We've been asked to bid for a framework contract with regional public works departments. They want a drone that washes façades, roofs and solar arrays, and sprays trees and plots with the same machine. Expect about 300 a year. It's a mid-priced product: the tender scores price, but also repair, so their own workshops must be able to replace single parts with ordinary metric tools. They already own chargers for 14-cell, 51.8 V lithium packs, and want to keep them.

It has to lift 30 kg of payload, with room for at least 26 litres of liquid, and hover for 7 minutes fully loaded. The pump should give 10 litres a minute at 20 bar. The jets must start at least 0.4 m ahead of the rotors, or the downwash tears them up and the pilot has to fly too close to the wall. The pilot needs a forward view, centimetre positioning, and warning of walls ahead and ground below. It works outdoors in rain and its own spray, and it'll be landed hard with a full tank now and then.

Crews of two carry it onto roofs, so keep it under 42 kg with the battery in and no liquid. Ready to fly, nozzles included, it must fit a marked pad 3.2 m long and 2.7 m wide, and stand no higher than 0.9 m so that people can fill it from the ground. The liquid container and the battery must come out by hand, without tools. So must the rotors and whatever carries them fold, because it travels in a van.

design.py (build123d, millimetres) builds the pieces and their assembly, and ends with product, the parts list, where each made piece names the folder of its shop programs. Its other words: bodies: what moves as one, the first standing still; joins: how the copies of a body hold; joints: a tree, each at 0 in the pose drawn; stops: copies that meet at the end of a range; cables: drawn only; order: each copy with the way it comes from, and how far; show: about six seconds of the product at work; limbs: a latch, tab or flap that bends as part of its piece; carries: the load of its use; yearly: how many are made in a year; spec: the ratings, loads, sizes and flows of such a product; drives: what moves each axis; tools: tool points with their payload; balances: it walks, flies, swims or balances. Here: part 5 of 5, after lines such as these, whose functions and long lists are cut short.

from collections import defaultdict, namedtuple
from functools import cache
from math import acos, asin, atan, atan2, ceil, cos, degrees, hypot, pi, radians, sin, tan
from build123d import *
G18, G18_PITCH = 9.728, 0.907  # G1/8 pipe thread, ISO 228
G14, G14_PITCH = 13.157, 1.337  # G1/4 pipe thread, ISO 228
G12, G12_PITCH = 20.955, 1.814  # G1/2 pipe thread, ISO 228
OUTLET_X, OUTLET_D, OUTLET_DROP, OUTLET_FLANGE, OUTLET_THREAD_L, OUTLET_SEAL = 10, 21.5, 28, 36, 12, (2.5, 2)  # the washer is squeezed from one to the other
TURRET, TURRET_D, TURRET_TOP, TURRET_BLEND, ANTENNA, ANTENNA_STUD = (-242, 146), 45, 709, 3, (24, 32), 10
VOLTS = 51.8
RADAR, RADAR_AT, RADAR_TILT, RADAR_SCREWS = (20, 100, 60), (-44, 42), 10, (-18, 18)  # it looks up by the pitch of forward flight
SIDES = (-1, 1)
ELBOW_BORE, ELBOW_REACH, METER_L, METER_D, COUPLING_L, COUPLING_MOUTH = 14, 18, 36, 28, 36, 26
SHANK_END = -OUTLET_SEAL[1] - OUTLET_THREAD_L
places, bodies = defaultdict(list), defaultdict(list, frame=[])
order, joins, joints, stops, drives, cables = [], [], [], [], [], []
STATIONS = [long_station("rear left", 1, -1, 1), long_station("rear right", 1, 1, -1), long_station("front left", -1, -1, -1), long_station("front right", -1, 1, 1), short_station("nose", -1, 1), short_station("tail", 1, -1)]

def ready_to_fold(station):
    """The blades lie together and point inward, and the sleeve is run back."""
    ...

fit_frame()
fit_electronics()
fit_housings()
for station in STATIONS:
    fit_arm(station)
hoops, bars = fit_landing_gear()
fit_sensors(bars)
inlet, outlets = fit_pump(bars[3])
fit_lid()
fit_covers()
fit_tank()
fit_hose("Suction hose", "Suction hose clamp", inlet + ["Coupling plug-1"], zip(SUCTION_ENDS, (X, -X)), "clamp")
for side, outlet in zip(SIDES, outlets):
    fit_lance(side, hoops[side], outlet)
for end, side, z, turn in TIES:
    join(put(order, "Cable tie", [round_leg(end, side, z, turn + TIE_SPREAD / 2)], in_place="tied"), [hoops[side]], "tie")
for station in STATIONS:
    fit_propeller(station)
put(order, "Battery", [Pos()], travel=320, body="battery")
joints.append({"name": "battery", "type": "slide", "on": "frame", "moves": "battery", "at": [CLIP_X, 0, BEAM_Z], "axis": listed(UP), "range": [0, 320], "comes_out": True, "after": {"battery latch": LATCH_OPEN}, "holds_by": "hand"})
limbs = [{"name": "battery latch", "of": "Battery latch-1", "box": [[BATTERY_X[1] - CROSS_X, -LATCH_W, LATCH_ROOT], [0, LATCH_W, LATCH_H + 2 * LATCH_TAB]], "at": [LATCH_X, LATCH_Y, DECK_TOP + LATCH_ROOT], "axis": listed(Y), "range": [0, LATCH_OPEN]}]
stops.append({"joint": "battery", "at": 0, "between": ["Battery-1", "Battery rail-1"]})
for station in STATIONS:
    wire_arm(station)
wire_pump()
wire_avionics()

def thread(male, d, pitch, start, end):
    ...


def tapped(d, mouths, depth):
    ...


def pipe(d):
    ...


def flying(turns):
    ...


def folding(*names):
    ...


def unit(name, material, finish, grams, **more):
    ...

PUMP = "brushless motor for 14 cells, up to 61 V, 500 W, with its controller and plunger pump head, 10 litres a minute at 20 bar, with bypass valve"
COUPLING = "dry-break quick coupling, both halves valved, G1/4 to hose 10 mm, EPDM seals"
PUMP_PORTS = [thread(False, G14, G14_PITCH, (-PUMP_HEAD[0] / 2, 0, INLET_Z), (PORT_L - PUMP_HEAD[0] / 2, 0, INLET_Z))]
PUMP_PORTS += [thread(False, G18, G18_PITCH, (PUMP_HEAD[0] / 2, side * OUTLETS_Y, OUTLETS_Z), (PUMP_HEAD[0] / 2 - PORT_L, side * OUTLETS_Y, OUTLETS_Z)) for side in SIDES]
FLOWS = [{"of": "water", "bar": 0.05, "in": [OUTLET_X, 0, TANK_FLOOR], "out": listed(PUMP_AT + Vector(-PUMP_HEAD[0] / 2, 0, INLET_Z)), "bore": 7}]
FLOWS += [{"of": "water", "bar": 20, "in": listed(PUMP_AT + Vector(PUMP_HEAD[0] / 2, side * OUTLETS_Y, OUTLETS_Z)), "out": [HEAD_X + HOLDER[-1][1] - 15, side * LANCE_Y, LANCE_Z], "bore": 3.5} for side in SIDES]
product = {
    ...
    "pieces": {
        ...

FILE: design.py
        "RTK receiver": unit("RTK positioning receiver 12 V 2 W, two antenna sockets", "aluminium", "#2a2a2c paint", 60),
        "Power module": unit("power module 61 V to 5 V 3 A, with voltage sensing", "aluminium", "#2a2a2c paint", 41),
        "CAN hub": unit("CAN hub 12 V, six ports", "aluminium", "#2a2a2c paint", 35),
        "RTK antenna": unit("helical RTK antenna, M6 stud", "ABS", "#2a2a2c plastic", 22, threads=[thread(True, 6, 1, (0, 0, 0), (0, 0, -ANTENNA_STUD))]),
        "Obstacle radar": unit("obstacle radar 24 GHz, 12 V 2.5 W, CAN, IP67", "PBT", "#1c1c1e plastic", 130, threads=[hole for side in SIDES for hole in tapped(4, [(0, side * RADAR[1] / 2, z) for z in RADAR_SCREWS], (0, -side * 8, 0))]),
        "Height radar": unit("height radar 24 GHz, 12 V 1.5 W, CAN, IP67", "PBT", "#1c1c1e plastic", 80, threads=tapped(5, [(0, 0, 0)], (0, 0, -10))),
        "Camera": unit("pilot camera 12 V 2 W, IP67", "aluminium", "#1c1c1e paint", 35, threads=tapped(5, [(0, 0, 0)], (0, 0, -10))),
        "Pump body": unit(PUMP, "aluminium", "#2a2a2c paint", 1500, threads=PUMP_PORTS),
        "Pump rotor": unit(PUMP, "stainless steel", "stainless steel", 350),
        "Pressure hose tail": unit("hose barb fitting G1/8, hose 6 mm, straight, 40 bar", "stainless steel", "stainless steel", 11, threads=[pipe(G18)]),
        "Washing tip": unit("washing nozzle tip G1/4, 25 degree fan, 5 litres a minute at 20 bar", "stainless steel", "blackened steel", 30, threads=[pipe(G14)]),
        "Outlet strainer": unit("bulkhead tank fitting G1/2 with strainer, 0.5 mm slots", "PP", "#1c1c1e plastic", 9, threads=[thread(True, G12, G12_PITCH, (0, 0, 0), (0, 0, SHANK_END))]),
        "Outlet elbow": unit("flanged elbow, female G1/2 to female G1/4", "PP", "#1c1c1e plastic", 16, threads=[thread(False, G12, G12_PITCH, (0, 0, -OUTLET_SEAL[1]), (0, 0, SHANK_END - 2)), thread(False, G14, G14_PITCH, (ELBOW_REACH, 0, -OUTLET_DROP), (ELBOW_REACH - 8, 0, -OUTLET_DROP))]),
        "Coupling socket": unit(COUPLING, "PP", "#1c1c1e plastic", 14, threads=[pipe(G14)]),
        "Coupling plug": unit(COUPLING, "PP", "#1c1c1e plastic", 7),
        "Flow meter": unit("turbine flow meter 5 V, 1 to 15 litres a minute, G1/4", "acetal", "#1c1c1e plastic", 28, threads=[pipe(G14)]),
        "Cap vent": unit("tank breather valve, push-in grommet for a 12 mm hole", "rubber EPDM", "black rubber", 3),
        "Pressure hose clamp": unit("one-ear hose clamp 11.3, band 7 x 0.6", "stainless steel 304", "blackened stainless steel", 1.6),
        "Suction hose clamp": unit("spring band hose clamp 14, band 7 x 0.6", "stainless spring steel", "blackened stainless steel", 2),
        "Cable tie": unit("cable tie 4.8 x 200, nylon, 220 N, UV-stabilised", "PA66", "#1c1c1e plastic", 1, flexible=True),
        "Arm strap": unit("hook-and-loop strap 16 x 450, 1.2 thick, back to back, nylon", "PA66", "#1c1c1e plastic", 8, flexible=True),
        "Lead clamp": unit("raised cable clamp with latch, self-adhesive, window 24 x 12", "PA66", "#1c1c1e plastic", 1.7),
        "Harness clamp": unit("raised cable clamp with latch, self-adhesive, window 16 x 17", "PA66", "#1c1c1e plastic", 1.4),
        "Suction hose": unit("reinforced suction hose 10 x 14", "silicone", "#d8d8d8 plastic", 22, flexible=True),
        "Left pressure hose": unit("braided pressure hose 6 x 11, 40 bar, left", "rubber EPDM", "black rubber", 175, flexible=True),
        "Right pressure hose": unit("braided pressure hose 6 x 11, 40 bar, right", "rubber EPDM", "black rubber", 175, flexible=True),
    },
    "bodies": dict(bodies),
    "joins": joins,
    "joints": joints,
    "stops": stops,
    "limbs": limbs,
    "drives": drives,
    "tools": [{"on": "Tank-1", "at": [12, 0, 450], "payload_kg": 30}],
    "carries": [{"on": ["Tank-1"], "newtons": 300}],
    "balances": True,
    "cables": cables,
    "order": order,
    "show": [
        {"move": flying(5), "seconds": 3, "steady": True},
        {"move": {joint: value for station in STATIONS for joint, value in ready_to_fold(station).items() if "rotor" not in joint}, "seconds": 1},
        {"move": folding("rear"), "seconds": 1},
        {"move": folding("front"), "seconds": 1},
        {"move": folding("nose", "tail"), "seconds": 0.8},
    ],
    "spec": {"grams": 36000, "volts": VOLTS, "watts": 9800, "run_hours": 0.12, "use": "outdoor, wet", "flows": FLOWS},
}
